Subject: Hand pipette, 50 to 200 µL

Hello,

We supply teaching and water-testing laboratories and want our own hand-held, single-channel adjustable pipette, covering 50 to 200 µL in 1 µL steps. Users make hundreds of transfers a shift, one-handed and in gloves. We plan on 50,000 a year.

The volume error must stay within 1.6 µL over the whole range, as ISO 8655 asks. Service labs need to correct the volume by at least 8 µL either way without opening the handle. The set volume should read in figures at least 2.5 mm high. It must not drift in use, yet change with less than 50 N mm.

Dispensing should need no more than 10 N and 20 mm of thumb travel. After a clearly felt step, at least 20 µL of extra air must clear the last drop, at under 35 N. The same hand drops the used tip, with 25 N at most.

It takes universal 200 µL tips: 52 mm long, 7 mm across the rim, with a socket 5.2 mm wide at the rim that narrows 0.07 mm per mm. They should seat 7 mm deep. People push them on with up to 30 N. With a tip fitted, the pipette must reach 100 mm into a tube of 13 mm bore.

Without its tip it should be no longer than 280 mm and weigh no more than 120 g. The grip should stay within 40 x 30 mm. It is used at room temperature and wiped with 70% ethanol. Whatever carries the tip must come off and stand steam at 121 °C for 20 minutes.

We are aiming at €14 ex works, without tooling. Our maker moulds small plastic parts and assembles them by hand. His tools can have three slides at most, and only the final volume adjustment may call for skill.

Regards,
Purchasing, laboratory products

# The design

**1. What the thumb and the scale ask for**

The thumb may travel 20 mm, and 200 µL must fit into that. One microlitre must still be a movement that a screw can set. The loads are 35 N on the button, 25 N on the tip release and 30 N up the cone as a tip goes on.

**2. A 4 mm piston on an M5 thread**

- A 3 mm piston sweeps 7.07 µL per mm and needs 28 mm for 200 µL, which is too far.
- A 5 mm piston needs only 10 mm, but one microlitre is then 0.05 mm. M5's standard 0.8 mm pitch would give 15.7 µL a turn, which a counter with ten figures a turn cannot follow.
- A 4 mm piston sweeps 12.57 µL per mm. The stroke is 16 mm, and one turn of M5 x 0.8 gives 10.05 µL. Ten clicks a turn are therefore 1 µL each, and the range takes 15 turns.

The 0.5% excess is 1.1 µL at 200 µL, inside the 1.6 µL allowed.

**3. Setting the stroke by a gap**

The return spring lifts piston, brass spindle and acetal volume nut until the nut meets a shelf in the handle. The nut cannot turn. Turning the button screws the spindle up or down in it, which changes the gap between the button stem's shoulder and a stop collar. That gap is the stroke.

The dial stops half a turn beyond each end of the scale, at 45 and 205 µL. At the low stop the stem bears on the nut, and forcing the dial pulls at the stem. An M2 screw therefore holds it on the spindle as well as a knurled press fit.

**4. Two stops that the thumb can tell apart**

- The return spring gives 0.13 N/mm: 4.3 N at the top of the 200 µL stroke and 6.4 N at the first stop. The greased seal adds about 1 N.
- The collar is held up by its own spring, 1.61 N/mm compressed 8.5 mm, or 13.7 N. The force jumps from about 7 to 21 N, which is the felt step.
- The collar then yields 3 mm and lands on the shelf. That blows out 38 µL at about 26 N.

The collar rests under a calibration nut with a 1 mm pitch. It moves the first stop 0.8 mm each way, or 10 µL, and is reached from above. A squeezed rubber ring brakes it even when the collar has left it.

**5. Reading the volume**

An engraved scale fails, because 1 µL is only 0.08 mm of travel. An electronic display needs a sensor, a board and a battery, which the €14 aim will not carry. Three moulded number wheels do the job.

- The spindle's hexagon slides through the units wheel, so the reading stays while the button is pressed.
- Once a turn, two carry teeth move an eight-toothed pinion a quarter turn. That moves the twenty-toothed next wheel one figure.
- The hundreds wheel is the lowest, so upright figures would read backwards from the top: 102 as 201. The figures therefore lie on their side, tops toward the finger hook, and read from left to right with the tip pointing left.
- Each drum has 2.8 mm along its axis for the width of its figures, which takes 1.8 mm. They are 2.6 mm high round the drum, one every 36° or 5 mm, and rise clockwise as seen from above.
- A hairpin of steel strip presses into ten notches on the units wheel. It makes the clicks and holds the setting.

The wheels run on a tube, with the return spring inside it. Standing the spring wholly below the wheels would add some 20 mm, most of the length to spare.

**6. A seal that stays still**

A seal carried on the piston would run in a moulded cylinder. With 0.6° of draft, 19 mm of travel changes the gap by 0.2 mm a side, more than the seal's whole 0.175 mm of squeeze. So the O-ring sits still in the cone and a ground 316 stainless piston slides through it. The return spring presses a bush onto the ring, which keeps the ring on its floor and takes up wear.

**7. The cone and its way out**

The cone is PVDF, which stands steam at 121 °C. It is 4.75 mm across its end and widens 0.07 mm per mm. At 7 mm the press is 4.75 + 0.49 - 5.20 = 0.04 mm on the diameter, so the tip grips over its last 0.6 mm.

The cone screws into the counter base, which two 2 mm pins fix in the handle. At its front end each pin bears on only 1.2 mm of handle wall. Half of the 30 N there gives 15 / (2 x 2 x 1.2) = 3.1 MPa, where ABS yields at about 40 MPa. Neither window nor click spring carries that load.

**8. Dropping the tip**

A pusher beside the button drives a sleeve 8 mm down the cone. It meets the tip's rim after 2 mm, where its spring gives 2.7 N. The tip is free less than 1 mm later. The sleeve is 11.6 mm across at most below its flare, because the seal and everything wider sit higher up.

A tip seated with 17 N comes off at an estimated 14.7 N, 12 N of it grip. Pushed on with 30 N, it needs about 12 x 30 / 17 + 2.7 = 23.9 N. The ejector spring is therefore wound from 0.4 mm wire: 0.45 mm would give 4.5 N at the rim and 25.7 N in all, over the limit. At rest it holds pusher and sleeve up with 2.2 N, some 25 times their weight. The release force, and whether the spring always returns pusher and sleeve, have to be tested.

**9. The handle**

Two half shells would put a seam through the bores that guide nut, counter and calibration nut. The handle is therefore one ABS moulding with long cores from both ends and a welded rear cover over the pusher. Two side slides and a rear slide use up the three allowed. ABS keeps down mass and cost.

**10. Making it at 50,000 a year**

- Moulded: handle, covers, cap, stem, nuts, collar, counter, bush, cone, piston head, pusher and sleeve. Long bores are drafted, and gates lie off the running faces. Handle, cone, both nuts and the counter base have threads of 0.8 mm pitch or more. The threads of handle, volume nut and base come off unscrewing cores; those of calibration nut and cone lie in two slides each.
- Turned: only the spindle, from hexagon bar, and the piston, which is then ground.
- Formed from strip: the click spring, with bends of at least four times its thickness.
- Coiled: three springs.
- Marked by laser: the figures, on wheels of a laser-grade black acetal.
- Bought: two O-rings, cross pins, pinion axle, M2 screw and washer, all stock sizes.

**11. Order of assembly**

1. Run the volume nut onto the spindle and put both into the handle from below.
2. From above, fit blow-out spring, collar and the calibration nut with its ring. Press on the stem; fit washer and screw.
3. Stand the axle in the counter base. Stack wheels and pinions at 045, then window and click spring. With the dial at its low stop, push the counter in and press in the cross pins.
4. Press the head on the piston. Load the cone with O-ring, bush, return spring and piston, and screw it in.
5. Fit ejector spring and pusher, weld on the rear cover and latch the sleeve.
6. Press on the cap, snap in the hook cover and calibrate by weighing water.

**12. Check against the brief**

| Target | Verdict |
|---|---|
| 50 to 200 µL in 1 µL steps | Met |
| Error within 1.6 µL | To be tested; the swept volume is 0.3 µL over at 50 and 1.1 µL over at 200 |
| Correction of 8 µL | Met, 10 µL each way |
| Figures 2.5 mm | Met by the planned 2.6 mm; the figures are not in the model yet, legibility still to be tested |
| Setting holds, under 50 N mm | To be tested; estimate 38 N mm |
| 10 N, 20 mm | Travel met, 16.8 mm with the first stop trimmed lowest; force to be tested, estimate 7.5 N greased and 9.8 N with a dry seal |
| 20 µL of extra air, under 35 N | Met: 28 µL with the first stop trimmed lowest, 26 N |
| Tip off at 25 N | To be tested; estimate 23.9 N after a 30 N push, 14.7 N after a 17 N push |
| Tip seated 7 mm deep, pushed on with 30 N | Pins met; seating force to be tested, estimate 17 N |
| 100 mm into a 13 mm bore | Met, about 115 mm at 11.6 mm across |
| 280 mm | Met, 251 mm with the dial at its top stop |
| 120 g | Met, 100 g |
| Grip 40 x 30 mm | Met below the finger hook, 34 x 25 mm; hook and thumb pad stand out beyond it |
| Ethanol wiping | To be tested on ABS and on the polycarbonate window |
| Steam | Cone only; to be tested over repeated cycles |
| €14 | Not costed; moulded parts, stock hardware and the mechanical counter serve it |
| Hundreds of transfers a shift, one-handed and in gloves | Not shown; wear of seal and spindle thread and fatigue of the springs must be worked out, then life and gloved use tested |
| Skill only for the final adjustment | Not shown; a trial build must tell whether lining up the wheels at 045 needs a jig |

Weak spots, still open:

- A dry seal drags an estimated 3.3 N, and the return is then sluggish. Greasing is part of service. With the first stop trimmed lowest, the thumb needs 4.3 + 16.8 x 0.13 + 3.3 = 9.8 N, only just inside the limit and still to be measured with a dry seal. Should it exceed 10 N, the O-ring's squeeze must come down. A return spring of 0.17 N/mm would make it 10.5 N, which is why this one is softer and longer.
- The click torque depends on friction and may reach 44 N mm. If it measures above 50 N mm, the click spring needs less preload.
- Taking off the cone needs a tool for the sleeve's latch and a 12 mm spanner. The latch tool has yet to be drawn.

design.py (build123d, millimetres) builds the pieces and their assembly, and ends with product, the parts list, where each made piece names the folder of its shop programs. Its other words: bodies: what moves as one, the first standing still; joins: how the copies of a body hold; joints: a tree, each at 0 in the pose drawn; after: joints that move first; holds_by: the pair that keeps a setting, or hand, or load; loose: taken away before the rest moves; stops: copies that meet at the end of a range; couples: gears, screws, belts and cables; followers: pushed along until they touch; springs: their two ends; order: each copy with the way it comes from, and how far; show: about six seconds of the product at work; stands: false if it is held, hung or bolted down; prop: only held or worked on; pushed: stays until it is moved on; bends: pressed aside as the other moves; yearly: how many are made in a year; spec: the ratings, loads, sizes and flows of such a product. Part 1 of 2:

FILE: design.py
"""Adjustable single-channel air-displacement pipette, 50 to 200 µL, set to 100 µL."""
from itertools import pairwise
from math import acos, atan, cos, degrees, pi, radians, sin, tan

from build123d import *


DRAFT = 0.6  # degrees
SLOPE = tan(radians(DRAFT))
SHUT_OFF = 3  # degrees, at the edges where a mould's core shuts on its cavity
PLAY = 0.15  # a side, between mouldings
SEAT_PLAY = 0.05  # a side, where a moulding is only located
SNAP_PLAY = 0.3  # the sleeve's latch can go so far past its ledge
GRIP = 0.1  # on the diameter, in the knurled press fits
FROM_FLOOR = (Align.CENTER, Align.CENTER, Align.MIN)

# Metering: the piston sweeps 12.57 µL a millimetre, 10.05 µL a turn of the M5 spindle
PISTON_D, THREAD_D, LEAD = 4, 5, 0.8
LEAST, READING, MOST, PER_TURN = 50, 100, 200, 10
STROKE = READING / PER_TURN * LEAD
RISE, SINK = (MOST - READING) / PER_TURN * LEAD, (READING - LEAST) / PER_TURN * LEAD
FULL_STROKE, BLOW_OUT, EJECT = STROKE + RISE, 3, 8
OVERRUN = LEAD / 2  # the stops lie half a turn beyond each end of the scale

# Handle; heights count from its lower end, which stands HANDLE_Z above the cone's end
HANDLE_Z = 94
FRONT_R, SIDE_Y, BULGE_R, WALL = 13.3, 12.6, 12.5, 1.6
SEAM_X, SEAM_Y, CORNER_X, CORNER_Y, BACK_X, BACK_Y = 10.8, 10.3, 18.6, 7.1, 20, 4.8
TOP_TILT, COVER_H, COVER_LEAN = 8, 103.5, 0.4
HOOK_X, CROWN_Z, CROWN_R = -22.2, 111, 14.6
FINGER_X, FINGER_Z, FINGER_R, FINGER_CROSS_R = -23.1, 107.6, 12.3, 23
HOOK_PLAN, INLAY_PLAN = (11.6, -28.5, 8.1), (9.9, -26.8, 6.2)  # root radius, nose centre, nose radius
INLAY_ROOT_R, INLAY_SUNK, INLAY_PROUD, HOOK_HOLE_D = 13.6, 0.6, 1.1, 3.4
HOOK_LEG_W, HOOK_LEG_T, HOOK_BARB, HOOK_CATCH_Z = 2.2, 0.8, 0.6, 120.8
WINDOW_Z, WINDOW_W, WINDOW_H, BEZEL_H, BEZEL_DEPTH = 44.8, 6.4, 24, 27, 0.5
MOUTH_H, BORE_R, STEP = 2.6, 10.9, 0.7
DECK_Z, PLATE_Z = 31, 58.2  # the counter's floor and roof
SHOULDER_Z = PLATE_Z + PLAY
SHELF_Z, SHELF_T, UPPER_R = 92.5, 2.5, 9.8
GUIDE_AT, GUIDE_ANGLE, GUIDE_R = 9.8, 49, 1.7  # grooves for the volume nut
GATE_GROOVE_X = -8.8  # a third, shallow groove clears the gates of volume nut, window and counter base
GROOVE_X, GROOVE_W = 14.6, 8.1  # room for the pinions
RIDGE_X, RIDGE_W, RIDGE_FROM, RIDGE_TO, CHEEK_H = 16.3, 11.8, 15.5, 64, 3
PIN_D, PIN_L, PIN_Y, PIN_Z, PIN_GRIP = 2, 20, 7, 19, 0.03  # two cross pins fix the counter base, and so the cone, in the handle
PIN_X = SEAM_X - PIN_L - 0.1
DIRECTOR_W, DIRECTOR_H = 0.4, 0.3  # the ridges that melt as the rear cover is welded

# Calibration: the nut moves the first stop by CAL_TRIM each way; a squeezed rubber ring brakes it, loaded or not
CAL_D, CAL_PITCH, CAL_Z, CAL_H, CAL_THREAD_L, CAL_TRIM = 22, 1, 111, 7.5, 3.6, 0.8
BRAKE_D, BRAKE_CORD, BRAKE_Z, BRAKE_ROOT_R, BRAKE_BORE_R = 18, 1.5, 1.9, 9.1, 10.35
CAL_STEP_Z = CAL_Z + CAL_H - CAL_THREAD_L - CAL_TRIM

# Plunger
NUT_H, HEX_AF, FOOT_Z, FOOT_D, FOOT_DEPTH = 2 * THREAD_D, 6, 45.5, 3, 4
KNURL_D, KNURL_L, RELIEF_D, RELIEF_L = 3.8, 9, 3.8, 1.6  # a diamond knurl, drawn plain
HEX_L = SHELF_Z - NUT_H - RISE - OVERRUN - FOOT_Z
STEM_Z = SHELF_Z + SINK + OVERRUN
COLLAR_Z, COLLAR_FLOOR, COLLAR_FLANGE = SHELF_Z + SHELF_T + BLOW_OUT, 1.5, 2.5
SPIGOT_D, SPIGOT_L = 8, COLLAR_Z + COLLAR_FLOOR + STROKE - STEM_Z
SCREW_D, SCREW_PITCH, SCREW_L, TAP_L, TAP_DRILL, WASHER_T = 2, 0.4, 8, 5.2, (1.6, 6.4), 0.3  # the stem's screw takes the pull of dialling against the low stop
STEM_D, KNOB_R, STEM_FLOOR = 11.2, 8.2, SPIGOT_L + 2
KNOB_H, KNOB_TAPER, BEAD_H, BEAD, CAP_SEAT, CAP_GRIP = 4.7, 3, 0.8, 0.2, 4, 0.2
CAP_Z, CAP_R, CAP_H, CAP_BEVEL, FACETS = 141.5, 9.6, 7, 0.4, 10
KNOB_Z = CAP_Z + BEAD_H
HEAD_D, HEAD_T, HEAD_L, PISTON_L, SHANK_D, SHANK_L = 7, 2, 4, 63, 3, 5  # the shank is knurled too
SEAL_LEAD, PRESS_LEAD, HEX_LEAD = (0.4, 1.1), (0.25, 0.7), (0.7, 0.7)  # chamfers: rise and run

# Counter
MODULE, WHEEL_TEETH, PINION_TEETH, BACKLASH = 0.75, 20, 8, 0.12
AXLE_X, AXLE_D, AXLE_L = MODULE * (WHEEL_TEETH + PINION_TEETH) / 2, 1.5, 20
DRUM_R, GEAR_R, WHEEL_ROOT_R, PINION_R, PINION_ROOT_R = 8, 7.95, 6.55, 3.7, 2.05
GEAR_H, DRUM_H, LOCK_H, TICK_H, FIGURES = 1.15, 4.4, 1, 0.6, 10  # between locking rim and ticks, a drum has 2.8 for its figures
WHEEL_H = DRUM_H + 2 * GEAR_H
UNITS_Z = 51.2
TENS_Z = UNITS_Z - WHEEL_H
PINION_Z = TENS_Z - GEAR_H + PLAY
AXLE_Z, BOSS_R, PANE_T = 39, 1.8, 1.2
TUBE_R, TUBE_BORE_R, TUBE_TOP, FUNNEL_H = 5.05, 3.75, 54.5, 2.4
WELL_X, WELL_R, WELL_DEPTH = 1.4, 0.6, 0.4  # a well keeps the pinion's gate below its running face

# Clicks: a hairpin of spring strip round the window's boss presses its two noses into a star on the units wheel
STAR_R, STAR_ROOT_R = 5.8, 4.55
CLICK_T, CLICK_H, CLICK_BEND_R, NOSE_ANGLE, LEG_ANGLE, TAIL_L = 0.3, 3, 1.2, 50, 30, 2.6
LOOP_R, CLICK_FREE = BOSS_R + 0.1, 5  # the loop is bent so many degrees further than it sits

# Tip cone and ejector; their heights count from the cone's end, but those of flange, base, latch and pusher from the handle's lower end
TIP_D, TIP_TAPER, TIP_L = 4.75, 0.07, 11.5
CONE_THREAD_D, CONE_PITCH, CONE_THREAD_L, SPANNER_AF = 18, 1, 7.5, 12
BARREL_R, BARREL_Z, SPANNER_L = 7.2, HANDLE_Z - 8.5, 3.5  # the barrel guides the sleeve
FLANGE_Z, BASE_Z = MOUTH_H + 0.6, MOUTH_H + 2.6
RING_D, CORD, SEAL_Z, SEAL_D, SEAT_H = 3.8, 1.5, 80.3, 6.65, 2.7  # squeezed 12%, and silicone-greased
BUSH_Z, BUSH_SPIGOT, BUSH_TOP, CHAMBER_R = SEAL_Z + CORD, 2.7, 121, 3.95  # the bush stands on the O-ring alone
PASSAGE_L, CYLINDER_Z, CYLINDER_R = 27, 58.5, PISTON_D / 2 + 0.08
SLEEVE_Z, NECK_Z, FLARE_Z, SLEEVE_WALL, SLEEVE_BORE = 9, 74, 81, 1.2, 6
END_R, NECK_R, FLARE_PLAN = 5.1, 5.8, (8.5, 7.8, 4.6)
LATCH_Z, LATCH_W, LATCH_BARB, EYE_H, RIB_X = 11.5, 4, 1, 3.5, BARREL_R + 0.25
PUSHER_W, PUSHER_X, STRAP_X = 8.4, BACK_X - WALL - 0.2, RIDGE_X + 0.2
PAD_X, THUMB_Z, THUMB_H, THUMB_X, THUMB_W = SEAM_X + 0.3, 115.3, 5.7, 27, (17, 12)

# Disposable tip, to the sizes of tip 200; depths count from its rim, and the crests of its sealing rings lie on the standard's bore
SOCKET_D, SOCKET_L, SOCKET_WALL, TIP_SEAT = 5.2, 10, 0.4, 7
RIM_D, RIM_H, TIP_RIBS, TIP_RIB_D, TIP_RIB_W = 7, 0.5, 6, 6.6, 0.5
CREST_DEPTHS, CREST_W, CREST_H = (3, 5.5), 0.4, 0.06
TIP_OVERALL, BELLY_L, BELLY_D, ORIFICE_D, POINT_D = 52, 28, 3.4, 0.5, 1
TIP_PRESS = TIP_D + TIP_TAPER * TIP_SEAT - SOCKET_D  # on the diameter
CONE_Z = TIP_OVERALL - TIP_SEAT  # the cone's end above the tip's point

# Springs: wire, outside diameter, active coils, free length, fitted length
RETURN_Z = 97.5
RETURN_SPRING = (0.6, 7, 33, 81, HANDLE_Z + FOOT_Z - HEAD_T - RETURN_Z)  # with it free, the piston already reaches 9 into the bush's cup
CUP_R, CUP_WALL = RETURN_SPRING[1] / 2 + 0.2, 1.1
BLOW_OUT_SPRING = (1.3, 18.6, 3, 22, CAL_Z - COLLAR_FLANGE - SHELF_Z - SHELF_T)
EJECTOR_SPRING, EJECTOR_X = (0.4, 3.7, 28, 44, 34), 14.5
CHANNEL_W = EJECTOR_SPRING[1] + 0.5
HOLLOW_R, SEAT_R = 0.9, 0.3  # the pusher's inside corners: half its wall, and less where the spring's end coil lies


def bore_r(z):
    """The handle's bore below its shoulder, at height z."""
    return BORE_R - z * SLOPE


def tube_r(z):
    """The tube that the wheels run on, at height z."""
    return TUBE_R - (z - DECK_Z) * SLOPE


def stem_r(z):
    """The button stem, z above its shoulder."""
    return STEM_D / 2 - (KNOB_Z + KNOB_H - WALL - STEM_Z - SPIGOT_L - z) * SLOPE


def half_section(*points):
    """A profile to be revolved, of corners (radius, height) or (radius, height, fillet)."""
    with BuildSketch(Plane.XZ) as profile:
        Polygon(*[point[:2] for point in points], align=None)
        for r, z, radius in (point for point in points if len(point) == 3):
            fillet(profile.vertices().sort_by_distance((r, z, 0))[0], radius)
    return profile.sketch


def egg(r, x, small_r, z=0):
    """A circle on the axis and a smaller one at x, joined by their tangents."""
    c = (r - small_r) / x
    s, way = (1 - c * c) ** 0.5, x / abs(x)
    a, b, d, e = (r * c, r * s), (r * c, -r * s), (x + small_r * c, -small_r * s), (x + small_r * c, small_r * s)
    with BuildSketch(Plane.XY.offset(z)) as plan:
        with BuildLine():
            ThreePointArc(a, (-way * r, 0), b)
            Line(b, d)
            ThreePointArc(d, (x + way * small_r, 0), e)
            Line(e, a)
        make_face()
    return plan.sketch


def grip_section(inset=0):
    """Handle and rear cover together: round in front, faceted behind."""
    flat_x = (FRONT_R**2 - SIDE_Y**2) ** 0.5
    side = [(-flat_x, SIDE_Y), (flat_x, SIDE_Y), (SEAM_X, SEAM_Y), (CORNER_X, CORNER_Y), (BACK_X, BACK_Y)]
    with BuildSketch() as plan:
        with BuildLine():
            Polyline(*side, *[(x, -y) for x, y in side[::-1]])
            ThreePointArc((-flat_x, -SIDE_Y), (-FRONT_R, 0), side[0])
        make_face()
        if inset:
            offset(amount=-inset, kind=Kind.INTERSECTION)
    return plan.sketch


def crown(lift=0):
    """All that lies under the top of handle and hook, raised by lift."""
    r, tilt, far = CROWN_R + lift, radians(TOP_TILT), 2 * BACK_X
    nose, top = (HOOK_X - r, CROWN_Z), (HOOK_X + r * sin(tilt), CROWN_Z + r * cos(tilt))
    with BuildPart() as room:
        with BuildSketch(Plane.XZ):
            with BuildLine():
                RadiusArc(nose, top, r)
                Polyline(top, (far, top[1] - (far - top[0]) * tan(tilt)), (far, 0), (nose[0], 0), nose)
            make_face()
        extrude(amount=far, both=True)
    return room.part


def inlay_plan(inset=0):
    with BuildSketch(Plane.XY.offset(CROWN_Z)) as plan:
        add(egg(INLAY_PLAN[0] - inset, INLAY_PLAN[1], INLAY_PLAN[2] - inset))
        Circle(INLAY_ROOT_R + min(inset, 0.2), mode=Mode.SUBTRACT)
        fillet(plan.vertices().group_by(Axis.X)[-1], 1)
    return plan.sketch


def key_plan(grow=0):
    """The pinions' groove at its upper end, and the keys that ride in it."""
    with BuildSketch() as plan:
        with Locations((GROOVE_X + grow, 0)):
            RectangleRounded(GROOVE_X - 4 + 2 * grow, GROOVE_W + 2 * grow, 1 + grow, align=(Align.MAX, Align.CENTER))
    return plan.sketch


def guide_places():
    return [(GUIDE_AT * cos(radians(GUIDE_ANGLE)), side * GUIDE_AT * sin(radians(GUIDE_ANGLE))) for side in (1, -1)]


def make_pin_holes(start=PIN_X):
    """The holes for the two cross pins, from start to the rear."""
    with BuildPart() as holes:
        with BuildSketch(Plane.YZ.offset(start)):
            with Locations((-PIN_Y, PIN_Z), (PIN_Y, PIN_Z)):
                Circle((PIN_D - PIN_GRIP) / 2)
        extrude(amount=BULGE_R - start)
    return holes.part


def make_hook():
    with BuildPart() as hook:
        extrude(egg(*HOOK_PLAN, z=CROWN_Z + 0.3), amount=CROWN_R)
        add(crown(), mode=Mode.INTERSECT)
        with Locations(Location((FINGER_X, 0, FINGER_Z), (90, 0, 0))):  # the finger's hollow, rounded across
            Torus(FINGER_R + FINGER_CROSS_R, FINGER_CROSS_R, mode=Mode.INTERSECT)
        fillet(hook.edges().filter_by_position(Axis.X, 2 * HOOK_X, -SEAM_X), 0.7)
    return hook.part


def make_handle_shell():
    """The handle's outside, still solid."""
    with BuildPart() as shell:
        with BuildSketch():
            add(grip_section())
            split(bisect_by=Plane.YZ.offset(SEAM_X), keep=Keep.BOTTOM)
            Circle(BULGE_R)
        extrude(amount=CROWN_Z + CROWN_R)
        add(crown(), mode=Mode.INTERSECT)
        add(make_hook())
        with BuildSketch(Plane.XY.offset(PIN_Z + PIN_D)):  # tongues for the rear cover
            add(grip_section(WALL))
            with Locations((SEAM_X, 0)):
                Rectangle(2.4, 2 * SIDE_Y, mode=Mode.INTERSECT)
            Rectangle(2 * BACK_X, RIDGE_W + 2.4, mode=Mode.SUBTRACT)
        extrude(amount=COVER_H - WALL - PIN_Z - PIN_D)
        with BuildPart(mode=Mode.ADD) as ridge:
            with BuildSketch(Plane.YZ.offset(SEAM_X)):
                with Locations((0, (RIDGE_FROM + RIDGE_TO) / 2)):
                    Rectangle(RIDGE_W, RIDGE_TO - RIDGE_FROM)
            extrude(amount=RIDGE_X - SEAM_X, taper=DRAFT)
            fillet(ridge.faces().sort_by(Axis.X)[-1].edges().filter_by(Axis.Z), 2.3)
        with BuildPart():  # two cheeks seat the ejector spring and stop the pusher; their tops lean as its side walls' ends do
            with BuildSketch(Plane.YZ.offset(SEAM_X)):
                y, top = CHANNEL_W / 2, RIDGE_TO + CHEEK_H
                Polygon((y, RIDGE_TO - 1), (PUSHER_W / 2, RIDGE_TO - 1), (PUSHER_W / 2, top), (y + 0.8, top), (y, top - 1.2), align=None)
                mirror(about=Plane.YZ)
            extrude(amount=RIDGE_X - 0.3 - SEAM_X, taper=DRAFT)
            add(between_ends(0, top, SHUT_OFF), mode=Mode.INTERSECT)
    return shell.part


def make_handle_bore():
    """The room under the shelf: mouth, stepped bore, guide and gate grooves, the pinions' groove and the click spring's pocket."""
    with BuildPart() as room:
        revolve(half_section((0, 0), (BORE_R, 0), (bore_r(SHOULDER_Z), SHOULDER_Z), (bore_r(SHOULDER_Z) - STEP, SHOULDER_Z),
                             (bore_r(SHELF_Z) - STEP, SHELF_Z), (0, SHELF_Z)), Axis.Z)
        with Locations(*[(x, y, SHELF_Z / 2) for x, y in (*guide_places(), (GATE_GROOVE_X, 0))]):
            Cone(GUIDE_R + SHELF_Z * SLOPE, GUIDE_R, SHELF_Z)
        loft([key_plan(SHOULDER_Z * SLOPE), Pos(0, 0, SHOULDER_Z) * key_plan()], ruled=True)
        extrude(Pos(AXLE_X + LOOP_R + CLICK_T + PLAY - GROOVE_X, 0, SHOULDER_Z) * key_plan(), amount=CLICK_H + 0.05, taper=DRAFT)
        extrude(grip_section(WALL), amount=MOUTH_H)
    return room.part


def make_inlay_seat():
    """The hook cover's recess, the hollow under it and the hole for its snap leg."""
    with BuildPart() as seat:
        extrude(inlay_plan(-SEAT_PLAY), amount=2 * CROWN_R)
        add(crown(-INLAY_SUNK), mode=Mode.SUBTRACT)
        with BuildPart():
            extrude(inlay_plan(1.1), amount=CROWN_R + 1, taper=-DRAFT)
            with Locations(Location((FINGER_X, 0, FINGER_Z), (90, 0, 0))):
                Cylinder(FINGER_R + 2.8, 2 * SIDE_Y, mode=Mode.SUBTRACT)
        with BuildSketch(Plane.XY.offset(HOOK_CATCH_Z)):  # the hole leaves a ledge for the barb
            with Locations((HOOK_X, 0)):
                Circle(HOOK_HOLE_D / 2)
            split(bisect_by=Plane.XZ.offset(-HOOK_LEG_T / 2 - 0.05))
        extrude(amount=4)
    return seat.part


def make_handle():
    floor, step = SHELF_Z + SHELF_T, CAL_Z - CAL_TRIM - 0.2
    with BuildPart() as handle:
        add(make_handle_shell())
        add(make_handle_bore(), mode=Mode.SUBTRACT)
        revolve(half_section((0, SHELF_Z), (SPIGOT_D / 2 + 0.5, SHELF_Z), (SPIGOT_D / 2 + 0.5, floor), (UPPER_R, floor),
                             (UPPER_R + (step - floor) * SLOPE, step), (BRAKE_BORE_R, step), (BRAKE_BORE_R + (CAL_STEP_Z - step) * SLOPE, CAL_STEP_Z, 0.2),
                             (CAL_D / 2, CAL_STEP_Z), (CAL_D / 2, CAP_Z), (0, CAP_Z)), Axis.Z, mode=Mode.SUBTRACT)
        with BuildSketch(Plane.XZ.offset(SIDE_Y - BEZEL_DEPTH)):  # bezel and window
            with Locations((0, WINDOW_Z)):
                Rectangle(2 * SEAM_X, BEZEL_H)
        extrude(amount=1, mode=Mode.SUBTRACT)
        with BuildSketch(Plane.XZ.offset(DRUM_R)):
            with Locations((0, WINDOW_Z)):
                Rectangle(WINDOW_W, WINDOW_H)
        extrude(amount=SIDE_Y - DRUM_R, mode=Mode.SUBTRACT)
        add(make_pin_holes(), mode=Mode.SUBTRACT)
        add(make_inlay_seat(), mode=Mode.SUBTRACT)
        with Locations((HOOK_X, 0, FINGER_Z)):
            Cylinder(HOOK_HOLE_D / 2, HOOK_CATCH_Z - FINGER_Z, align=FROM_FLOOR, mode=Mode.SUBTRACT)
    return handle.part


def make_hook_cover():
    tip, barb = FINGER_Z + FINGER_R + 0.05, HOOK_LEG_T / 2 + 0.05 + HOOK_BARB
    with BuildPart() as cover:
        extrude(inlay_plan(), amount=2 * CROWN_R)
        add(crown(INLAY_PROUD), mode=Mode.INTERSECT)
        add(crown(-INLAY_SUNK), mode=Mode.SUBTRACT)
        with BuildSketch(Plane.YZ.offset(HOOK_X)):  # snap leg
            t, root, catch = HOOK_LEG_T / 2, CROWN_Z + CROWN_R, HOOK_CATCH_Z - SEAT_PLAY
            Polygon((-t - 0.6, root), (-t, root - 1.1), (-t, tip), (t, tip), (barb, catch - 0.15), (barb, catch), (t, catch),
                    (t, root - 1.1), (t + 0.6, root), align=None)
        extrude(amount=HOOK_LEG_W / 2, both=True)
    return cover.part


def between_ends(low, high, draft=1):
    """A slab between two heights, with draft toward the rear."""
    with BuildPart() as slab:
        with BuildSketch(Plane.YZ.offset(SEAM_X)):
            with Locations((0, (low + high) / 2)):
                Rectangle(2 * SIDE_Y, high - low)
        extrude(amount=SEAM_X, taper=draft)
    return slab.part


def make_cover_room():
    """The inside of the rear cover, and the guide for the pusher in its top; it runs out past both ends."""
    with BuildPart() as room:
        extrude(grip_section(WALL), amount=COVER_H, both=True)
        add(between_ends(-1, COVER_H - WALL), mode=Mode.INTERSECT)
        extrude(pusher_plan(0.2, SHUT_OFF), amount=CAP_Z)
        Cylinder(BULGE_R + 0.1, CAP_Z, align=FROM_FLOOR)
        add(between_ends(-0.5, COVER_H + 0.5, SHUT_OFF), mode=Mode.INTERSECT)
        with BuildSketch(Plane.YZ.offset(SEAM_X + 0.1)):  # two ribs shut the cross pins in
            with Locations((-PIN_Y - 0.7, PIN_Z), (PIN_Y + 0.7, PIN_Z)):
                Rectangle(PIN_D + 0.6, 0.9)
        extrude(amount=BACK_X - SEAM_X, taper=-DRAFT, mode=Mode.SUBTRACT)
    return room.part


def make_rear_cover():
    seam, corner, back = Vector(SEAM_X, SEAM_Y), Vector(CORNER_X, CORNER_Y), Vector(BACK_X, BACK_Y)
    wedge = lambda a, b: [(0, a.Y), a, b, (b.X, -b.Y), (a.X, -a.Y), (0, -a.Y)]
    lean = Vector(2 * COVER_LEAN, 0, COVER_H)
    with BuildPart() as cover:
        with BuildSketch():  # the side facets run on from the handle's
            Polygon(*wedge(seam, 2 * corner - seam), align=None)
        extrude(amount=COVER_H)
        with BuildSketch(Pos(-COVER_LEAN, 0)):  # the rear facets lean out toward the top
            Polygon(*wedge(3 * corner - 2 * back, back), align=None)
        extrude(amount=lean.length, dir=lean.normalized(), mode=Mode.INTERSECT)
        add(between_ends(0, COVER_H), mode=Mode.INTERSECT)
        fillet(cover.faces().sort_by(Axis.Z)[-1].edges().sort_by(Axis.X)[1:], 0.6)
        add(make_cover_room(), mode=Mode.SUBTRACT)
        # With the pusher held down its eye lies behind this opening, and the service tool's tooth presses the sleeve's barb out of it
        with BuildSketch(Plane.YZ.offset(STRAP_X)):
            with Locations((0, LATCH_Z - EJECT + EYE_H / 2 - 0.3)):
                RectangleRounded(LATCH_W + 0.6, EYE_H, 0.5)
        extrude(amount=BACK_X - STRAP_X, taper=-2, mode=Mode.SUBTRACT)
        with BuildSketch(Plane.XY.offset(WALL)):  # an energy director along each seam
            y = SEAM_Y - WALL / 2
            Polygon((SEAM_X, y - DIRECTOR_W / 2), (SEAM_X, y + DIRECTOR_W / 2), (SEAM_X - DIRECTOR_H, y), align=None)
            mirror(about=Plane.XZ)
        extrude(amount=COVER_H - 2 * WALL)
    return cover.part


def pusher_plan(grow=0, draft=DRAFT):
    x, y, lean = PUSHER_X + grow, PUSHER_W / 2 + grow, (PUSHER_X - SEAM_X) * tan(radians(draft))
    with BuildSketch() as plan:
        Polygon((SEAM_X, -y - lean), (x, -y), (x, y), (SEAM_X, y + lean), align=None)
        fillet(plan.vertices().group_by(Axis.X)[-1], 0.6 + grow)
    return plan.sketch


def pusher_hollow(low, high, wide, deep=STRAP_X, radius=0, draft=DRAFT):
    """A drafted hollow between two heights, open toward the handle, its corners rounded by radius."""
    with BuildPart() as hollow:
        with BuildSketch(Plane.YZ.offset(SEAM_X)):
            with Locations((0, (low + high) / 2)):
                Rectangle(wide + 0.1, high - low + 0.1)
        extrude(amount=deep - SEAM_X, taper=draft)
        if radius:
            fillet(hollow.edges().sort_by(Axis.X)[4:], radius)
    return hollow.part


def make_pusher_room():
    """What the pusher leaves free: the handle's bulge and ridge, the spring's channel, hollows in stem and pad, and the latch's eye"""
    seat, rails = RIDGE_TO + EJECTOR_SPRING[4], RIDGE_TO + CHEEK_H + EJECT
    with BuildPart() as channel:
        add(pusher_hollow(RIDGE_TO, seat, CHANNEL_W))
        fillet(channel.faces().sort_by(Axis.X)[-1].edges().filter_by(Axis.Z), HOLLOW_R)
        fillet(channel.faces().sort_by(Axis.Z)[-1].edges().sort_by(Axis.X)[1:], SEAT_R)
    with BuildPart() as mouth:  # it leads the spring into the channel
        with BuildSketch(Plane.YZ.offset(SEAM_X)):
            with Locations((0, rails)):
                Trapezoid(CHANNEL_W + 4, 6, 63)
        extrude(amount=STRAP_X - SEAM_X, taper=DRAFT)
        fillet(mouth.faces().sort_by(Axis.X)[-1].edges().sort_by(Axis.Z)[1:3], HOLLOW_R)
    with BuildPart() as room:
        Cylinder(BULGE_R + 0.3, CAP_Z, align=FROM_FLOOR)
        add([channel.part, mouth.part])
        add(pusher_hollow(0, rails, 2 * PUSHER_W, radius=0.5, draft=SHUT_OFF))
        add(pusher_hollow(seat + 2, THUMB_Z, CHANNEL_W, radius=HOLLOW_R))
        add(pusher_hollow(THUMB_Z + 1.4, THUMB_Z + 2.9, PUSHER_W + 2, THUMB_X - 5, radius=0.6))
        add(pusher_hollow(LATCH_Z, LATCH_Z + EYE_H, LATCH_W + 0.4, PUSHER_X))
    return room.part


def make_pusher():
    with BuildPart() as pusher:
        with BuildSketch(Plane.XY.offset(THUMB_Z)) as plan:  # thumb pad
            Polygon((PAD_X, -THUMB_W[0] / 2), (THUMB_X, -THUMB_W[1] / 2), (THUMB_X, THUMB_W[1] / 2), (PAD_X, THUMB_W[0] / 2), align=None)
            fillet(plan.vertices().group_by(Axis.X)[-1], 4)
        extrude(amount=THUMB_H)
        split(bisect_by=Plane((PAD_X, 0, THUMB_Z + THUMB_H), z_dir=(tan(radians(TOP_TILT)), 0, 1)), keep=Keep.BOTTOM)
        split(bisect_by=Plane((PAD_X, 0, THUMB_Z), z_dir=(-SLOPE, 0, 1)))
        for face, radius in ((-1, 2), (0, 0.8)):
            fillet(pusher.faces().sort_by(Axis.Z)[face].edges().sort_by(Axis.X)[1:], radius)
        with BuildSketch(Plane.XY.offset(MOUTH_H + SNAP_PLAY)):
            add(pusher_plan())
        extrude(amount=THUMB_Z + 1 - MOUTH_H - SNAP_PLAY)
        add(make_pusher_room(), mode=Mode.SUBTRACT)
    return pusher.part


def sleeve_body(inset=0):
    """Tube, flare and skirt of the sleeve; with inset, the room inside them."""
    r, x, small_r = FLARE_PLAN[0] - inset, FLARE_PLAN[1], FLARE_PLAN[2] - inset
    low, neck, flare, top = 2 if inset else 0, NECK_Z - SLEEVE_Z, FLARE_Z - SLEEVE_Z, HANDLE_Z + MOUTH_H - SLEEVE_Z
    neck_r, grow, corner = NECK_R - inset, (top - flare) * SLOPE, degrees(acos((r - small_r) / x))
    with BuildSketch(Plane.XY.offset(neck)) as ring:  # the neck, in four arcs that face the flare's four sides
        with BuildLine():
            for start, end in pairwise((corner + 8, 352 - corner, 368 - corner, 352 + corner, 368 + corner)):
                CenterArc((0, 0), neck_r, start, end - start)
        make_face()
    with BuildPart() as body:
        revolve(half_section((0, low), (END_R - inset, low), (neck_r, neck), (0, neck)), Axis.Z)
        loft([ring.sketch, egg(r, x, small_r, flare), egg(r + grow, x, small_r + grow, top)], ruled=True)
    return body.part


def make_sleeve():
    flange, barb = HANDLE_Z - SLEEVE_Z, STRAP_X + LATCH_BARB
    top, low = flange + MOUTH_H, NECK_Z - SLEEVE_Z
    with BuildPart() as sleeve:
        add(sleeve_body())
        for z in (NECK_Z, FLARE_Z):
            fillet(sleeve.edges().filter_by_position(Axis.Z, z - SLEEVE_Z - 0.1, z - SLEEVE_Z + 0.1), 5)
        fillet(sleeve.edges().sort_by(Axis.Z)[0], 0.4)
        # The flange tapers, to find the handle's mouth as it returns
        loft([Pos(0, 0, flange - 0.4) * grip_section(WALL + 0.2), Pos(0.5, 0, top) * grip_section(WALL + 1)], ruled=True)
        with BuildPart(mode=Mode.SUBTRACT):
            add(sleeve_body(SLEEVE_WALL))
            with BuildSketch(Plane.XY.offset(top)):  # a rib runs on the cone's barrel and keeps the latch in its eye
                with Locations((RIB_X, 0)):
                    Rectangle(BARREL_R, 0.9, align=(Align.MIN, Align.CENTER))
            extrude(amount=low - top, taper=-DRAFT, mode=Mode.SUBTRACT)
        with BuildSketch(Plane.XZ.shift_origin((0, 0, top))):  # the rib's lead-in
            Polygon((RIB_X - 0.2, -2), (RIB_X + 0.9, 0), (RIB_X - 0.2, 0), align=None)
        extrude(amount=1, both=True, mode=Mode.SUBTRACT)
        Cylinder(SLEEVE_BORE / 2, 6, mode=Mode.SUBTRACT)  # under the collar of a 200 µL tip
        with BuildSketch(Plane.XZ.shift_origin((0, 0, flange))):  # latch
            Polygon((STRAP_X - 1.7, MOUTH_H), (STRAP_X - 0.1, MOUTH_H), (STRAP_X - 0.1, LATCH_Z), (barb, LATCH_Z), (barb, LATCH_Z + 0.6),
                    (STRAP_X - 0.4, LATCH_Z + 3), (STRAP_X - 1.3, LATCH_Z + 3), align=None)
        extrude(amount=LATCH_W / 2, both=True)
    return sleeve.part


def make_tip_cone():
    flange, thread, flats = HANDLE_Z + FLANGE_Z, HANDLE_Z + BASE_Z, BARREL_Z - SPANNER_L
    top, ledge, r, hex_r, cup = thread + CONE_THREAD_L, SEAL_Z + SEAT_H, CONE_THREAD_D / 2, SPANNER_AF / 2, CUP_R + CUP_WALL + 0.2
    with BuildPart() as cone:
        with BuildSketch(Plane.XY.offset(BARREL_Z).reverse()):
            RegularPolygon(hex_r, 6, major_radius=False)
        extrude(amount=SPANNER_L, taper=DRAFT)
        # Hexagon and barrel are chamfered, so that the sleeve's rib rides up onto them
        revolve(half_section((0, flats), (hex_r - 0.4, flats), (hex_r + 0.5, flats + 1), (hex_r + 0.7, BARREL_Z), (0, BARREL_Z)), Axis.Z, mode=Mode.INTERSECT)
        revolve(half_section((0, 0), (TIP_D / 2, 0, 0.3), ((TIP_D + TIP_TAPER * TIP_L) / 2, TIP_L), (3.55, 16), (4.2, NECK_Z + 3, 3),
                             (hex_r - 0.6, FLARE_Z - 1), (hex_r - 0.4, flats), (hex_r - 0.3, BARREL_Z), (hex_r + 0.7, BARREL_Z), (BARREL_R - 0.12, BARREL_Z + 0.6),
                             (BARREL_R, flange), (BORE_R - 0.5, flange), (BORE_R - 0.5, thread), (r, thread), (r, top), (0, top)), Axis.Z)
        # Air passage, cylinder, seal seat and the bush's chamber
        revolve(half_section((0, 0), (1.4, 0), (1.12, PASSAGE_L), (1.35, PASSAGE_L + 1), (1.65, CYLINDER_Z - 1), (CYLINDER_R, CYLINDER_Z),
                             (CYLINDER_R + 0.19, SEAL_Z, 0.1), (SEAL_D / 2, SEAL_Z), (SEAL_D / 2, ledge), (CHAMBER_R, ledge + 1),
                             (CHAMBER_R + 0.1, RETURN_Z - 3.5), (cup, RETURN_Z - 2), (cup + 0.05, thread + 0.5), (r - 2, thread + 0.5, 1),
                             (r - 1.9, top), (0, top)), Axis.Z, mode=Mode.SUBTRACT)
    return cone.part


def make_pipette_tip():
    """A thin socket that grips the cone with two sealing rings; the sleeve pushes on its rim, and its ribs stand on the rack."""
    crest = lambda deep: ((SOCKET_D - TIP_TAPER * deep) / 2, -deep)
    wall = lambda deep, out=0: (crest(deep)[0] + CREST_H + out, -deep)
    rings = [corner for deep in CREST_DEPTHS for corner in (wall(deep - CREST_W), crest(deep - CREST_W / 2), crest(deep + CREST_W / 2), wall(deep + CREST_W))]
    with BuildPart() as tip:
        with BuildSketch(), PolarLocations(TIP_RIB_D / 2, TIP_RIBS):
            Rectangle(TIP_RIB_D / 4, TIP_RIB_W, align=(Align.MAX, Align.CENTER))
        extrude(amount=-SOCKET_L)
        revolve(half_section((0, 0), (RIM_D / 2, 0), (RIM_D / 2, -RIM_H), wall(RIM_H, SOCKET_WALL), wall(SOCKET_L, SOCKET_WALL),
                             (BELLY_D / 2 + SOCKET_WALL, -BELLY_L), (POINT_D / 2, -TIP_OVERALL), (0, -TIP_OVERALL)), Axis.Z)
        revolve(half_section((0, 0), wall(0), *rings, wall(SOCKET_L), (BELLY_D / 2, -BELLY_L), (ORIFICE_D / 2, -TIP_OVERALL), (0, -TIP_OVERALL)),
                Axis.Z, mode=Mode.SUBTRACT)
    return tip.part


def make_seal_bush():
    """A tube that guides the piston, and through which the return spring presses the O-ring into its seat; its cup keeps the spring straight."""
    bore, foot, r, rim = PISTON_D / 2 + 0.1, SEAL_D / 2 - 0.1, CHAMBER_R - 0.15, CUP_R + CUP_WALL
    seat, top = RETURN_Z - BUSH_Z, BUSH_TOP - BUSH_Z
    body, flare = seat - 2.5, (top - seat) * SLOPE
    with BuildPart() as bush:
        revolve(half_section((bore, 0), (foot, 0), (foot, BUSH_SPIGOT), (r, BUSH_SPIGOT + 1), (r + body * SLOPE, body), (rim, seat - 1),
                             (rim + flare, top), (CUP_R + flare + 0.4, top), (CUP_R + flare, top - 1), (CUP_R, seat), (bore + 0.7, seat),
                             (bore + seat * SLOPE, seat - 1)), Axis.Z)
    return bush.part


def make_piston():
    r, shank, top = PISTON_D / 2, SHANK_D / 2, PISTON_L + SHANK_L
    with BuildPart() as piston:
        revolve(half_section((0, 0), (r - SEAL_LEAD[0], 0), (r, SEAL_LEAD[1]), (r, PISTON_L), (shank, PISTON_L),
                             (shank, top - PRESS_LEAD[1]), (shank - PRESS_LEAD[0], top), (0, top)), Axis.Z)
    return piston.part


def make_piston_head():
    r, hole, top = RETURN_SPRING[1] / 2 - RETURN_SPRING[0] - 0.1, (SHANK_D - GRIP) / 2, HEAD_L + HEAD_T
    with BuildPart() as head:
        revolve(half_section((hole, 0), (r - 0.1, 0), (r, HEAD_L), (HEAD_D / 2, HEAD_L), (HEAD_D / 2, top), (FOOT_D / 2 - 0.1, top),
                             (FOOT_D / 2 - 0.1, top + 1.5), (FOOT_D / 2 - 0.6, top + 2.5), (0, top + 2.5), (0, SHANK_L + 0.1), (hole, SHANK_L + 0.1)), Axis.Z)
    return head.part


def make_spindle():
    seat, r, neck, knurl, hex_r = STEM_Z - FOOT_Z, THREAD_D / 2, RELIEF_D / 2, KNURL_D / 2, HEX_AF / 2
    top, (drill, deep) = seat + KNURL_L, TAP_DRILL
    with BuildPart() as spindle:
        with BuildSketch():
            RegularPolygon(hex_r, 6, major_radius=False)
        extrude(amount=HEX_L)
        revolve(half_section((hex_r + 0.5 - HEX_LEAD[0], 0), (HEX_AF, 0), (hex_r + 0.5, HEX_LEAD[1])), Axis.Z, mode=Mode.SUBTRACT)
        revolve(half_section((0, HEX_L), (neck, HEX_L), (neck, HEX_L + RELIEF_L), (r, HEX_L + RELIEF_L), (r, seat - r + knurl), (knurl, seat),
                             (knurl, top - PRESS_LEAD[1]), (knurl - PRESS_LEAD[0], top), (SCREW_D / 2, top), (SCREW_D / 2, top - TAP_L),
                             (drill / 2, top - TAP_L), (drill / 2, top - deep), (0, top - deep - 0.3 * drill)), Axis.Z)
        revolve(half_section((0, 0), (FOOT_D / 2, 0), (FOOT_D / 2, FOOT_DEPTH), (0, FOOT_DEPTH + 0.3 * FOOT_D)), Axis.Z, mode=Mode.SUBTRACT)
    return spindle.part


def make_volume_nut():
    r = bore_r(SHELF_Z) - STEP - PLAY
    with BuildPart() as nut:
        with Locations((0, 0, NUT_H / 2)):
            Cone(r - NUT_H * SLOPE, r, NUT_H)
        with Locations(*[(x, y, NUT_H / 2) for x, y in guide_places()]):
            Cone(GUIDE_R - PLAY - NUT_H * SLOPE, GUIDE_R - PLAY, NUT_H)
        revolve(half_section((4.2, 0), (r - 1.5, 0), (r - 1.65, NUT_H - 2, 0.6), (4.35, NUT_H - 2, 0.6)), Axis.Z, mode=Mode.SUBTRACT)
        Cylinder(THREAD_D / 2, 2 * NUT_H, mode=Mode.SUBTRACT)
    return nut.part


def make_stop_collar():
    top, hole, r = CAL_Z - COLLAR_Z, SPIGOT_D / 2 + 0.25, STEM_D / 2 + 0.1
    with BuildPart() as collar:
        revolve(half_section((hole, 0), (r + 1.6, 0), (r + 1.9, top - COLLAR_FLANGE, 0.4), (UPPER_R - 0.1, top - COLLAR_FLANGE), (UPPER_R - 0.1, top),
                             (r + 0.3, top), (r, COLLAR_FLOOR, 0.3), (hole, COLLAR_FLOOR)), Axis.Z)
    return collar.part


def make_calibration_nut():
    """Its bore follows the stem's taper, and so guides it at every setting."""
    r, land, top, floor = CAL_D / 2, BRAKE_BORE_R - 0.1, CAL_H + 2, BRAKE_Z + 1.5
    bore, groove = stem_r(CAL_Z - SHELF_Z - SHELF_T - COLLAR_FLOOR) + 0.08, (BRAKE_Z - 1, BRAKE_Z + 1)
    with BuildPart() as nut:
        revolve(half_section((bore + 0.4, 0), (land, 0), (land, groove[0]), (BRAKE_ROOT_R, groove[0] + 0.02), (BRAKE_ROOT_R, groove[1] - 0.02), (land, groove[1]),
                             (land, CAL_H - CAL_THREAD_L), (r, CAL_H - CAL_THREAD_L), (r, CAL_H), (r - 1.9, CAL_H), (r - 2, floor, 0.8), (bore + 1.6, floor, 0.5),
                             (bore + 1.5, top), (bore + top * SLOPE, top), (bore, 0.5)), Axis.Z)
        with BuildSketch(Plane.XY.offset(floor)):  # ribs for the calibration tool
            with PolarLocations((r + bore) / 2, 4, start_angle=45):
                Rectangle(r - bore - 2, 1.2)
        extrude(amount=3)
    return nut.part


def make_stem():
    head, r, hole = KNOB_Z - STEM_Z, STEM_D / 2, (KNURL_D - GRIP) / 2
    top, web = head + KNOB_H, head + KNOB_H - WALL
    with BuildPart() as stem:
        with BuildSketch(Plane.XY.offset(head)):
            RegularPolygon(KNOB_R, FACETS)
        extrude(amount=KNOB_H, taper=KNOB_TAPER)
        revolve(half_section((0, head), (r + 1.15, head), (r + 1.05, web, 0.4), (0, web)), Axis.Z, mode=Mode.SUBTRACT)
        revolve(half_section((0, 0), (SPIGOT_D / 2 - 0.6, 0), (SPIGOT_D / 2 - 0.1, 1), (SPIGOT_D / 2, SPIGOT_L, 0.2),  # the spigot leads into the collar
                             (stem_r(0), SPIGOT_L), (r, web), (0, web)), Axis.Z)
        revolve(half_section((0, 0), (hole + 0.5, 0), (hole, 0.7), (hole, KNURL_L), (1.2, KNURL_L), (1.3, STEM_FLOOR), (r - 2, STEM_FLOOR, 0.8),
                             (r - WALL, top - CAP_SEAT), (r - WALL, top), (0, top)), Axis.Z, mode=Mode.SUBTRACT)
    return stem.part


def make_cap():
    roof, spigot = BEAD_H + KNOB_H, (STEM_D + CAP_GRIP) / 2 - WALL
    socket = ((KNOB_R + PLAY, 0), (KNOB_R - BEAD, BEAD_H - 0.3), (KNOB_R, BEAD_H), (KNOB_R - KNOB_H * tan(radians(KNOB_TAPER)), roof))
    with BuildPart() as cap:
        with BuildSketch() as plan:
            RegularPolygon(CAP_R, FACETS)
            fillet(plan.vertices(), 0.8)
        extrude(amount=CAP_H, taper=1)
        chamfer(cap.edges().group_by(Axis.Z)[0], CAP_BEVEL)
        revolve(half_section((0, 0), (CAP_R, 0), (CAP_R, CAP_H, 2.2), (0, CAP_H)), Axis.Z, mode=Mode.INTERSECT)
        for r, z in socket:  # a bead catches under the stem's head, and the flats above it drive the stem
            with BuildSketch(Plane.XY.offset(z)):
                RegularPolygon(r, FACETS)
        loft(ruled=True, mode=Mode.SUBTRACT)
        end = roof - CAP_SEAT  # spigot, pressed into the stem
        revolve(half_section((spigot - 1, end), (spigot - 0.3, end), (spigot, end + 1), (spigot, roof), (spigot - 1.1, roof)), Axis.Z)
    return cap.part


def toothed(count, root_r, tip_r, angles):
    """A root circle with involute teeth, of a gear of count teeth, at the given angles."""
    pitch_r = MODULE * count / 2
    base_r = pitch_r * cos(radians(20))
    involute = lambda r: tan(acos(min(base_r / r, 1))) - acos(min(base_r / r, 1))
    half = lambda r: pi / 2 / count - BACKLASH / 2 / pitch_r + involute(pitch_r) - involute(r)
    at = lambda r, side: (r * cos(half(r)), side * r * sin(half(r)))
    with BuildSketch() as tooth:
        with BuildLine():
            for side in (1, -1):
                ThreePointArc(at(base_r, side), at((base_r + tip_r) / 2, side), at(tip_r, side))
            ThreePointArc(at(tip_r, 1), (tip_r, 0), at(tip_r, -1))
            Polyline(at(base_r, 1), at(root_r - 0.2, 1), at(root_r - 0.2, -1), at(base_r, -1))
        make_face()
    with BuildSketch() as gear:
        Circle(root_r)
        with Locations(*[Rot(0, 0, a) for a in angles]):
            add(tooth.sketch)
    return gear.sketch


def number_wheel(z, drum_z, carries, geared):
    """A wheel that stands at height z: two carry teeth, the drum, whose lower edge is the locking rim, with its ticks, and a gear on top."""
    pitch, band, top = 360 / WHEEL_TEETH, drum_z + LOCK_H, drum_z + DRUM_H
    pair = toothed(WHEEL_TEETH, WHEEL_ROOT_R, DRUM_R + 0.2, (pitch / 2, 1.5 * pitch))
    with BuildPart() as wheel:
        Cylinder(WHEEL_ROOT_R - 0.3, band, align=FROM_FLOOR)
        if carries:
            with BuildSketch(Plane.XY.offset(PLAY)):
                add(pair)
            extrude(amount=drum_z - PLAY)
            with BuildSketch(Plane.XY.offset(drum_z)):
                Circle(DRUM_R + 0.4)
                Polygon((0, 0), *[(AXLE_X * cos(radians(a)), AXLE_X * sin(radians(a))) for a in (pitch / 2, 1.5 * pitch)], align=None, mode=Mode.SUBTRACT)
                add(pair)
            extrude(amount=LOCK_H)
            Cylinder(DRUM_R, 2 * top, mode=Mode.INTERSECT)
        low = band if carries else PLAY
        revolve(half_section((0, low), (DRUM_R + (band - low) * SLOPE, low), (DRUM_R - (top - band) * SLOPE, top), (0, top)), Axis.Z)
        with Locations((0, 0, top)), PolarLocations(DRUM_R, FIGURES, start_angle=-90):
            Box(0.6, 0.4, 2 * TICK_H, mode=Mode.SUBTRACT)
        if geared:
            with BuildSketch(Plane.XY.offset(top)):
                add(toothed(WHEEL_TEETH, WHEEL_ROOT_R, GEAR_R, [(k + 0.5) * pitch for k in range(WHEEL_TEETH)]))
            extrude(amount=GEAR_H)
        deep = top + (GEAR_H if geared else -1.8)
        with Locations((0, 0, deep / 2)):
            Cone(tube_r(z) + PLAY, tube_r(z + deep) + PLAY, deep, mode=Mode.SUBTRACT)
    return wheel.part


def make_hundreds_wheel():
    return number_wheel(DECK_Z, TENS_Z - DECK_Z - GEAR_H - DRUM_H, carries=False, geared=True)


def make_tens_wheel():
    return number_wheel(TENS_Z, GEAR_H, carries=True, geared=True)


def make_units_wheel():
    drum, top, socket = GEAR_H + DRUM_H, PLATE_Z + CLICK_H + PLAY - UNITS_Z, HEX_AF / 2 + 0.1
    with BuildPart() as wheel:
        add(number_wheel(UNITS_Z, GEAR_H, carries=True, geared=False))
        with BuildSketch(Plane.XY.offset(drum)) as star:  # one notch for each microlitre; their flanks meet in ridges
            Polygon(*[Vector(0, STAR_R if k % 2 else STAR_ROOT_R).rotate(Axis.Z, k * 180 / FIGURES) for k in range(2 * FIGURES)], align=None)
            fillet(star.vertices(), 0.3)
        extrude(amount=top - drum)
        with BuildSketch():
            RegularPolygon(socket, 6, major_radius=False)
        extrude(amount=top, mode=Mode.SUBTRACT)
        revolve(half_section((0, top - 1), (socket - 0.3, top - 1), (socket + HEX_LEAD[0], top), (0, top)), Axis.Z, mode=Mode.SUBTRACT)
    return wheel.part


def make_pinion():
    angles = [k * 360 / PINION_TEETH for k in range(PINION_TEETH)]
    short = 2 * GEAR_H - PLAY - 0.2
    with BuildPart() as pinion:
        extrude(toothed(PINION_TEETH, PINION_ROOT_R, PINION_R, angles), amount=short)
        extrude(toothed(PINION_TEETH, PINION_ROOT_R, PINION_R, angles[1::2]), amount=short + LOCK_H)
        with Locations((0, 0, WHEEL_H / 2)):
            Cone(PINION_ROOT_R - 0.1, PINION_ROOT_R - 0.1 - WHEEL_H * SLOPE, WHEEL_H)
            Cylinder(AXLE_D / 2 + 0.1, WHEEL_H, mode=Mode.SUBTRACT)
        with Locations((WELL_X, 0)):
            Cylinder(WELL_R, 2 * WELL_DEPTH, mode=Mode.SUBTRACT)
    return pinion.part


def click_path():
    """The corners of the click spring's centre line (tail, nose, knee, loop, knee, nose, tail), and the radii of its five bends."""
    rise, lean, half = radians(NOSE_ANGLE), radians(LEG_ANGLE), pi / FIGURES
    bend, loop = CLICK_BEND_R + CLICK_T / 2, LOOP_R + CLICK_T / 2
    flank = atan((STAR_R * cos(half) - STAR_ROOT_R) / (STAR_R * sin(half)))
    nose_y, back_x = STAR_ROOT_R + (bend + CLICK_T / 2) / cos(flank) - bend / cos(rise), AXLE_X + loop / sin(lean)
    knee_x = (back_x * tan(lean) - nose_y) / (tan(rise) + tan(lean))
    side = [(-TAIL_L * cos(rise), nose_y + TAIL_L * sin(rise)), (0, nose_y), (knee_x, nose_y + knee_x * tan(rise))]
    return [*[(x, -y) for x, y in side], (back_x, 0), *side[::-1]], [bend, bend, loop, bend, bend]

def make_click_spring():
    corners, radii = click_path()
    with BuildPart() as spring:
        with BuildSketch():
            with BuildLine():
                FilletPolyline(*corners, radius=radii)
            trace(line_width=CLICK_T)
        extrude(amount=CLICK_H, dir=(0, 0, 1))
    return spring.part


def make_window_slit():
    """The window's opening for the pinions, under its plate; it widens downward"""
    high = PLATE_Z - PANE_T - DECK_Z
    lean = high * tan(radians(SHUT_OFF))
    with BuildPart() as slit:
        with BuildSketch():
            Rectangle(GROOVE_X + lean, GROOVE_W + 2 * lean, align=(Align.MIN, Align.CENTER))
        extrude(amount=high, taper=SHUT_OFF)
    return slit.part


def make_window():
    """A clear tube round the wheels; its plate keeps them on their tube, and a boss on it holds the axle and the click spring."""
    top, low_r, top_r = PLATE_Z - DECK_Z, bore_r(DECK_Z) - PLAY, bore_r(PLATE_Z) - PLAY
    with BuildPart() as window:
        with BuildSketch(Plane.XY.offset(top - PANE_T)):
            add(key_plan(-PLAY))
            Circle(DRUM_R, mode=Mode.SUBTRACT)
        extrude(amount=PANE_T)
        revolve(half_section((low_r - PANE_T, 0), (low_r, 0), (top_r, top), (STAR_R + 0.3, top), (STAR_R + 0.3, top - PANE_T),
                             (top_r - PANE_T, top - PANE_T, 0.3)), Axis.Z)
        add(make_window_slit(), mode=Mode.SUBTRACT)
        with Locations((AXLE_X, 0, top)):
            Cylinder(BOSS_R, CLICK_H - 0.2, align=FROM_FLOOR)
        with Locations((AXLE_X, 0, AXLE_Z - DECK_Z)):
            Cylinder(AXLE_D / 2 + 0.03, AXLE_L + 0.4, align=FROM_FLOOR, mode=Mode.SUBTRACT)
    return window.part


def make_counter_base():
    deck, tube, post = (z - BASE_Z for z in (DECK_Z, TUBE_TOP, PINION_Z))
    r, thread, under = CONE_THREAD_D / 2, CONE_THREAD_L + 1.5, deck - 2
    with BuildPart() as base:
        with BuildSketch(Plane.XY.offset(under)):
            add(key_plan((SHOULDER_Z - DECK_Z) * SLOPE - PLAY))
        extrude(amount=deck - under)
        revolve(half_section((0, 0), (bore_r(BASE_Z) - SEAT_PLAY, 0), (bore_r(DECK_Z) - SEAT_PLAY, deck), (TUBE_R, deck), (tube_r(TUBE_TOP), tube), (0, tube)), Axis.Z)
        # The cone's thread, and a funnel that leads the piston's head and spring into the tube
        revolve(half_section((0, 0), (r, 0), (r, thread), (r - 0.55, thread), (r - 0.7, under - FUNNEL_H, 1), (TUBE_BORE_R + (tube - under) * SLOPE, under, 1.5),
                             (TUBE_BORE_R, tube), (0, tube)), Axis.Z, mode=Mode.SUBTRACT)
        with Locations((AXLE_X, 0, deck)):  # post for the pinions' axle
            Cone(2, 2 - (post - deck) * SLOPE, post - deck, align=FROM_FLOOR)
        with Locations((AXLE_X, 0, AXLE_Z - BASE_Z)):
            Cylinder(AXLE_D / 2 + 0.03, AXLE_L, align=FROM_FLOOR, mode=Mode.SUBTRACT)
        add(Pos(0, 0, -BASE_Z) * make_pin_holes(-BULGE_R), mode=Mode.SUBTRACT)
    return base.part


def make_spring(wire, outer, coils, free, fitted):
    """The room that a fitted coil spring takes."""
    with BuildPart() as spring:
        revolve(half_section((outer / 2 - wire, 0), (outer / 2, 0), (outer / 2, fitted), (outer / 2 - wire, fitted)), Axis.Z)
    return spring.part


def make_dowel(d, length):
    with BuildPart() as dowel:
        Cylinder(d / 2, length, align=FROM_FLOOR)
        chamfer(dowel.edges().filter_by(GeomType.CIRCLE), d / 10)
    return dowel.part


def make_screw():
    with BuildPart() as screw:
        revolve(half_section((0, -SCREW_L), (SCREW_D / 2 - 0.24, -SCREW_L), (SCREW_D / 2, 0.24 - SCREW_L), (SCREW_D / 2, 0), (SCREW_D, 0), (SCREW_D, 1.6, 0.85), (0, 1.6)), Axis.Z)
        with Locations((0, 0, 1.6)), PolarLocations(0, 2, angular_range=180):
            Box(2, 0.5, 1.8, mode=Mode.SUBTRACT)
    return screw.part


def make_washer():
    with BuildPart() as washer:
        revolve(half_section((1.1, 0), (2.5, 0), (2.5, WASHER_T), (1.1, WASHER_T)), Axis.Z)
    return washer.part


def make_o_ring(bore, cord):
    with BuildPart() as ring:
        Torus((bore + cord) / 2, cord / 2)
    return ring.part


def up(z, x=0, y=0):
    """A point at height z of the handle."""
    return [x, y, CONE_Z + HANDLE_Z + z]


def on_cone(z):
    """A point of the axis, z above the cone's end."""
    return [0, 0, CONE_Z + z]


if __name__ == "__main__":
    pinion, pin = make_pinion(), make_dowel(PIN_D, PIN_L)
    assembly = Compound(children=[
        Location(up(0)) * make_handle(),  # Handle-1
        Location(up(0)) * make_rear_cover(),  # Rear cover-1
        Location(up(0)) * make_hook_cover(),  # Hook cover-1
        Location(up(CAP_Z), (0, 0, 9)) * make_cap(),  # Button cap-1
        Location(up(STEM_Z), (0, 0, 9)) * make_stem(),  # Button stem-1
        Location(up(FOOT_Z)) * make_spindle(),  # Spindle-1
        Location(up(STEM_Z + STEM_FLOOR)) * make_washer(),  # Stem washer-1
        Location(up(STEM_Z + STEM_FLOOR + WASHER_T)) * make_screw(),  # Stem screw-1
        Location(up(SHELF_Z - NUT_H)) * make_volume_nut(),  # Volume nut-1
        Location(up(CAL_Z)) * make_calibration_nut(),  # Calibration nut-1
        Location(up(CAL_Z + BRAKE_Z)) * make_o_ring(BRAKE_D, BRAKE_CORD),  # Friction ring-1
        Location(up(COLLAR_Z)) * make_stop_collar(),  # Stop collar-1
        Location(up(SHELF_Z + SHELF_T)) * make_spring(*BLOW_OUT_SPRING),  # Blow-out spring-1
        Location(up(BASE_Z)) * make_counter_base(),  # Counter base-1
        *[Location(up(PIN_Z, PIN_X, y), (0, 90, 0)) * pin for y in (-PIN_Y, PIN_Y)],  # Cross pin
        Location(up(DECK_Z)) * make_hundreds_wheel(),  # Hundreds wheel-1
        Location(up(TENS_Z)) * make_tens_wheel(),  # Tens wheel-1
        Location(up(UNITS_Z)) * make_units_wheel(),  # Units wheel-1
        *[Location(up(PINION_Z + k * WHEEL_H, AXLE_X)) * pinion for k in (1, 0)],  # Carry pinion
        Location(up(AXLE_Z, AXLE_X)) * make_dowel(AXLE_D, AXLE_L),  # Pinion axle-1
        Location(up(DECK_Z)) * make_window(),  # Window-1
        Location(up(PLATE_Z)) * make_click_spring(),  # Click spring-1
        Location(up(FOOT_Z - HEAD_T - HEAD_L)) * make_piston_head(),  # Piston head-1
        Location(up(FOOT_Z - HEAD_T - HEAD_L - PISTON_L)) * make_piston(),  # Piston-1
        Location(on_cone(RETURN_Z)) * make_spring(*RETURN_SPRING),  # Return spring-1
        Location(on_cone(BUSH_Z)) * make_seal_bush(),  # Seal bush-1
        Location(on_cone(SEAL_Z + CORD / 2)) * make_o_ring(RING_D, CORD),  # O-ring-1
        Location(on_cone(0)) * make_tip_cone(),  # Tip cone-1
        Location(up(0)) * make_pusher(),  # Ejector pusher-1
        Location(up(RIDGE_TO, EJECTOR_X)) * make_spring(*EJECTOR_SPRING),  # Ejector spring-1
        Location(on_cone(SLEEVE_Z)) * make_sleeve(),  # Ejector sleeve-1
        Location(on_cone(TIP_SEAT)) * make_pipette_tip(),  # Pipette tip-1
    ])

WHITE, BLUE, BLACK, STEEL = "#f2f1ec plastic", "#27567f plastic", "black plastic", "stainless steel"
ACETAL, WIRE = "acetal (POM)", "stainless steel 304"
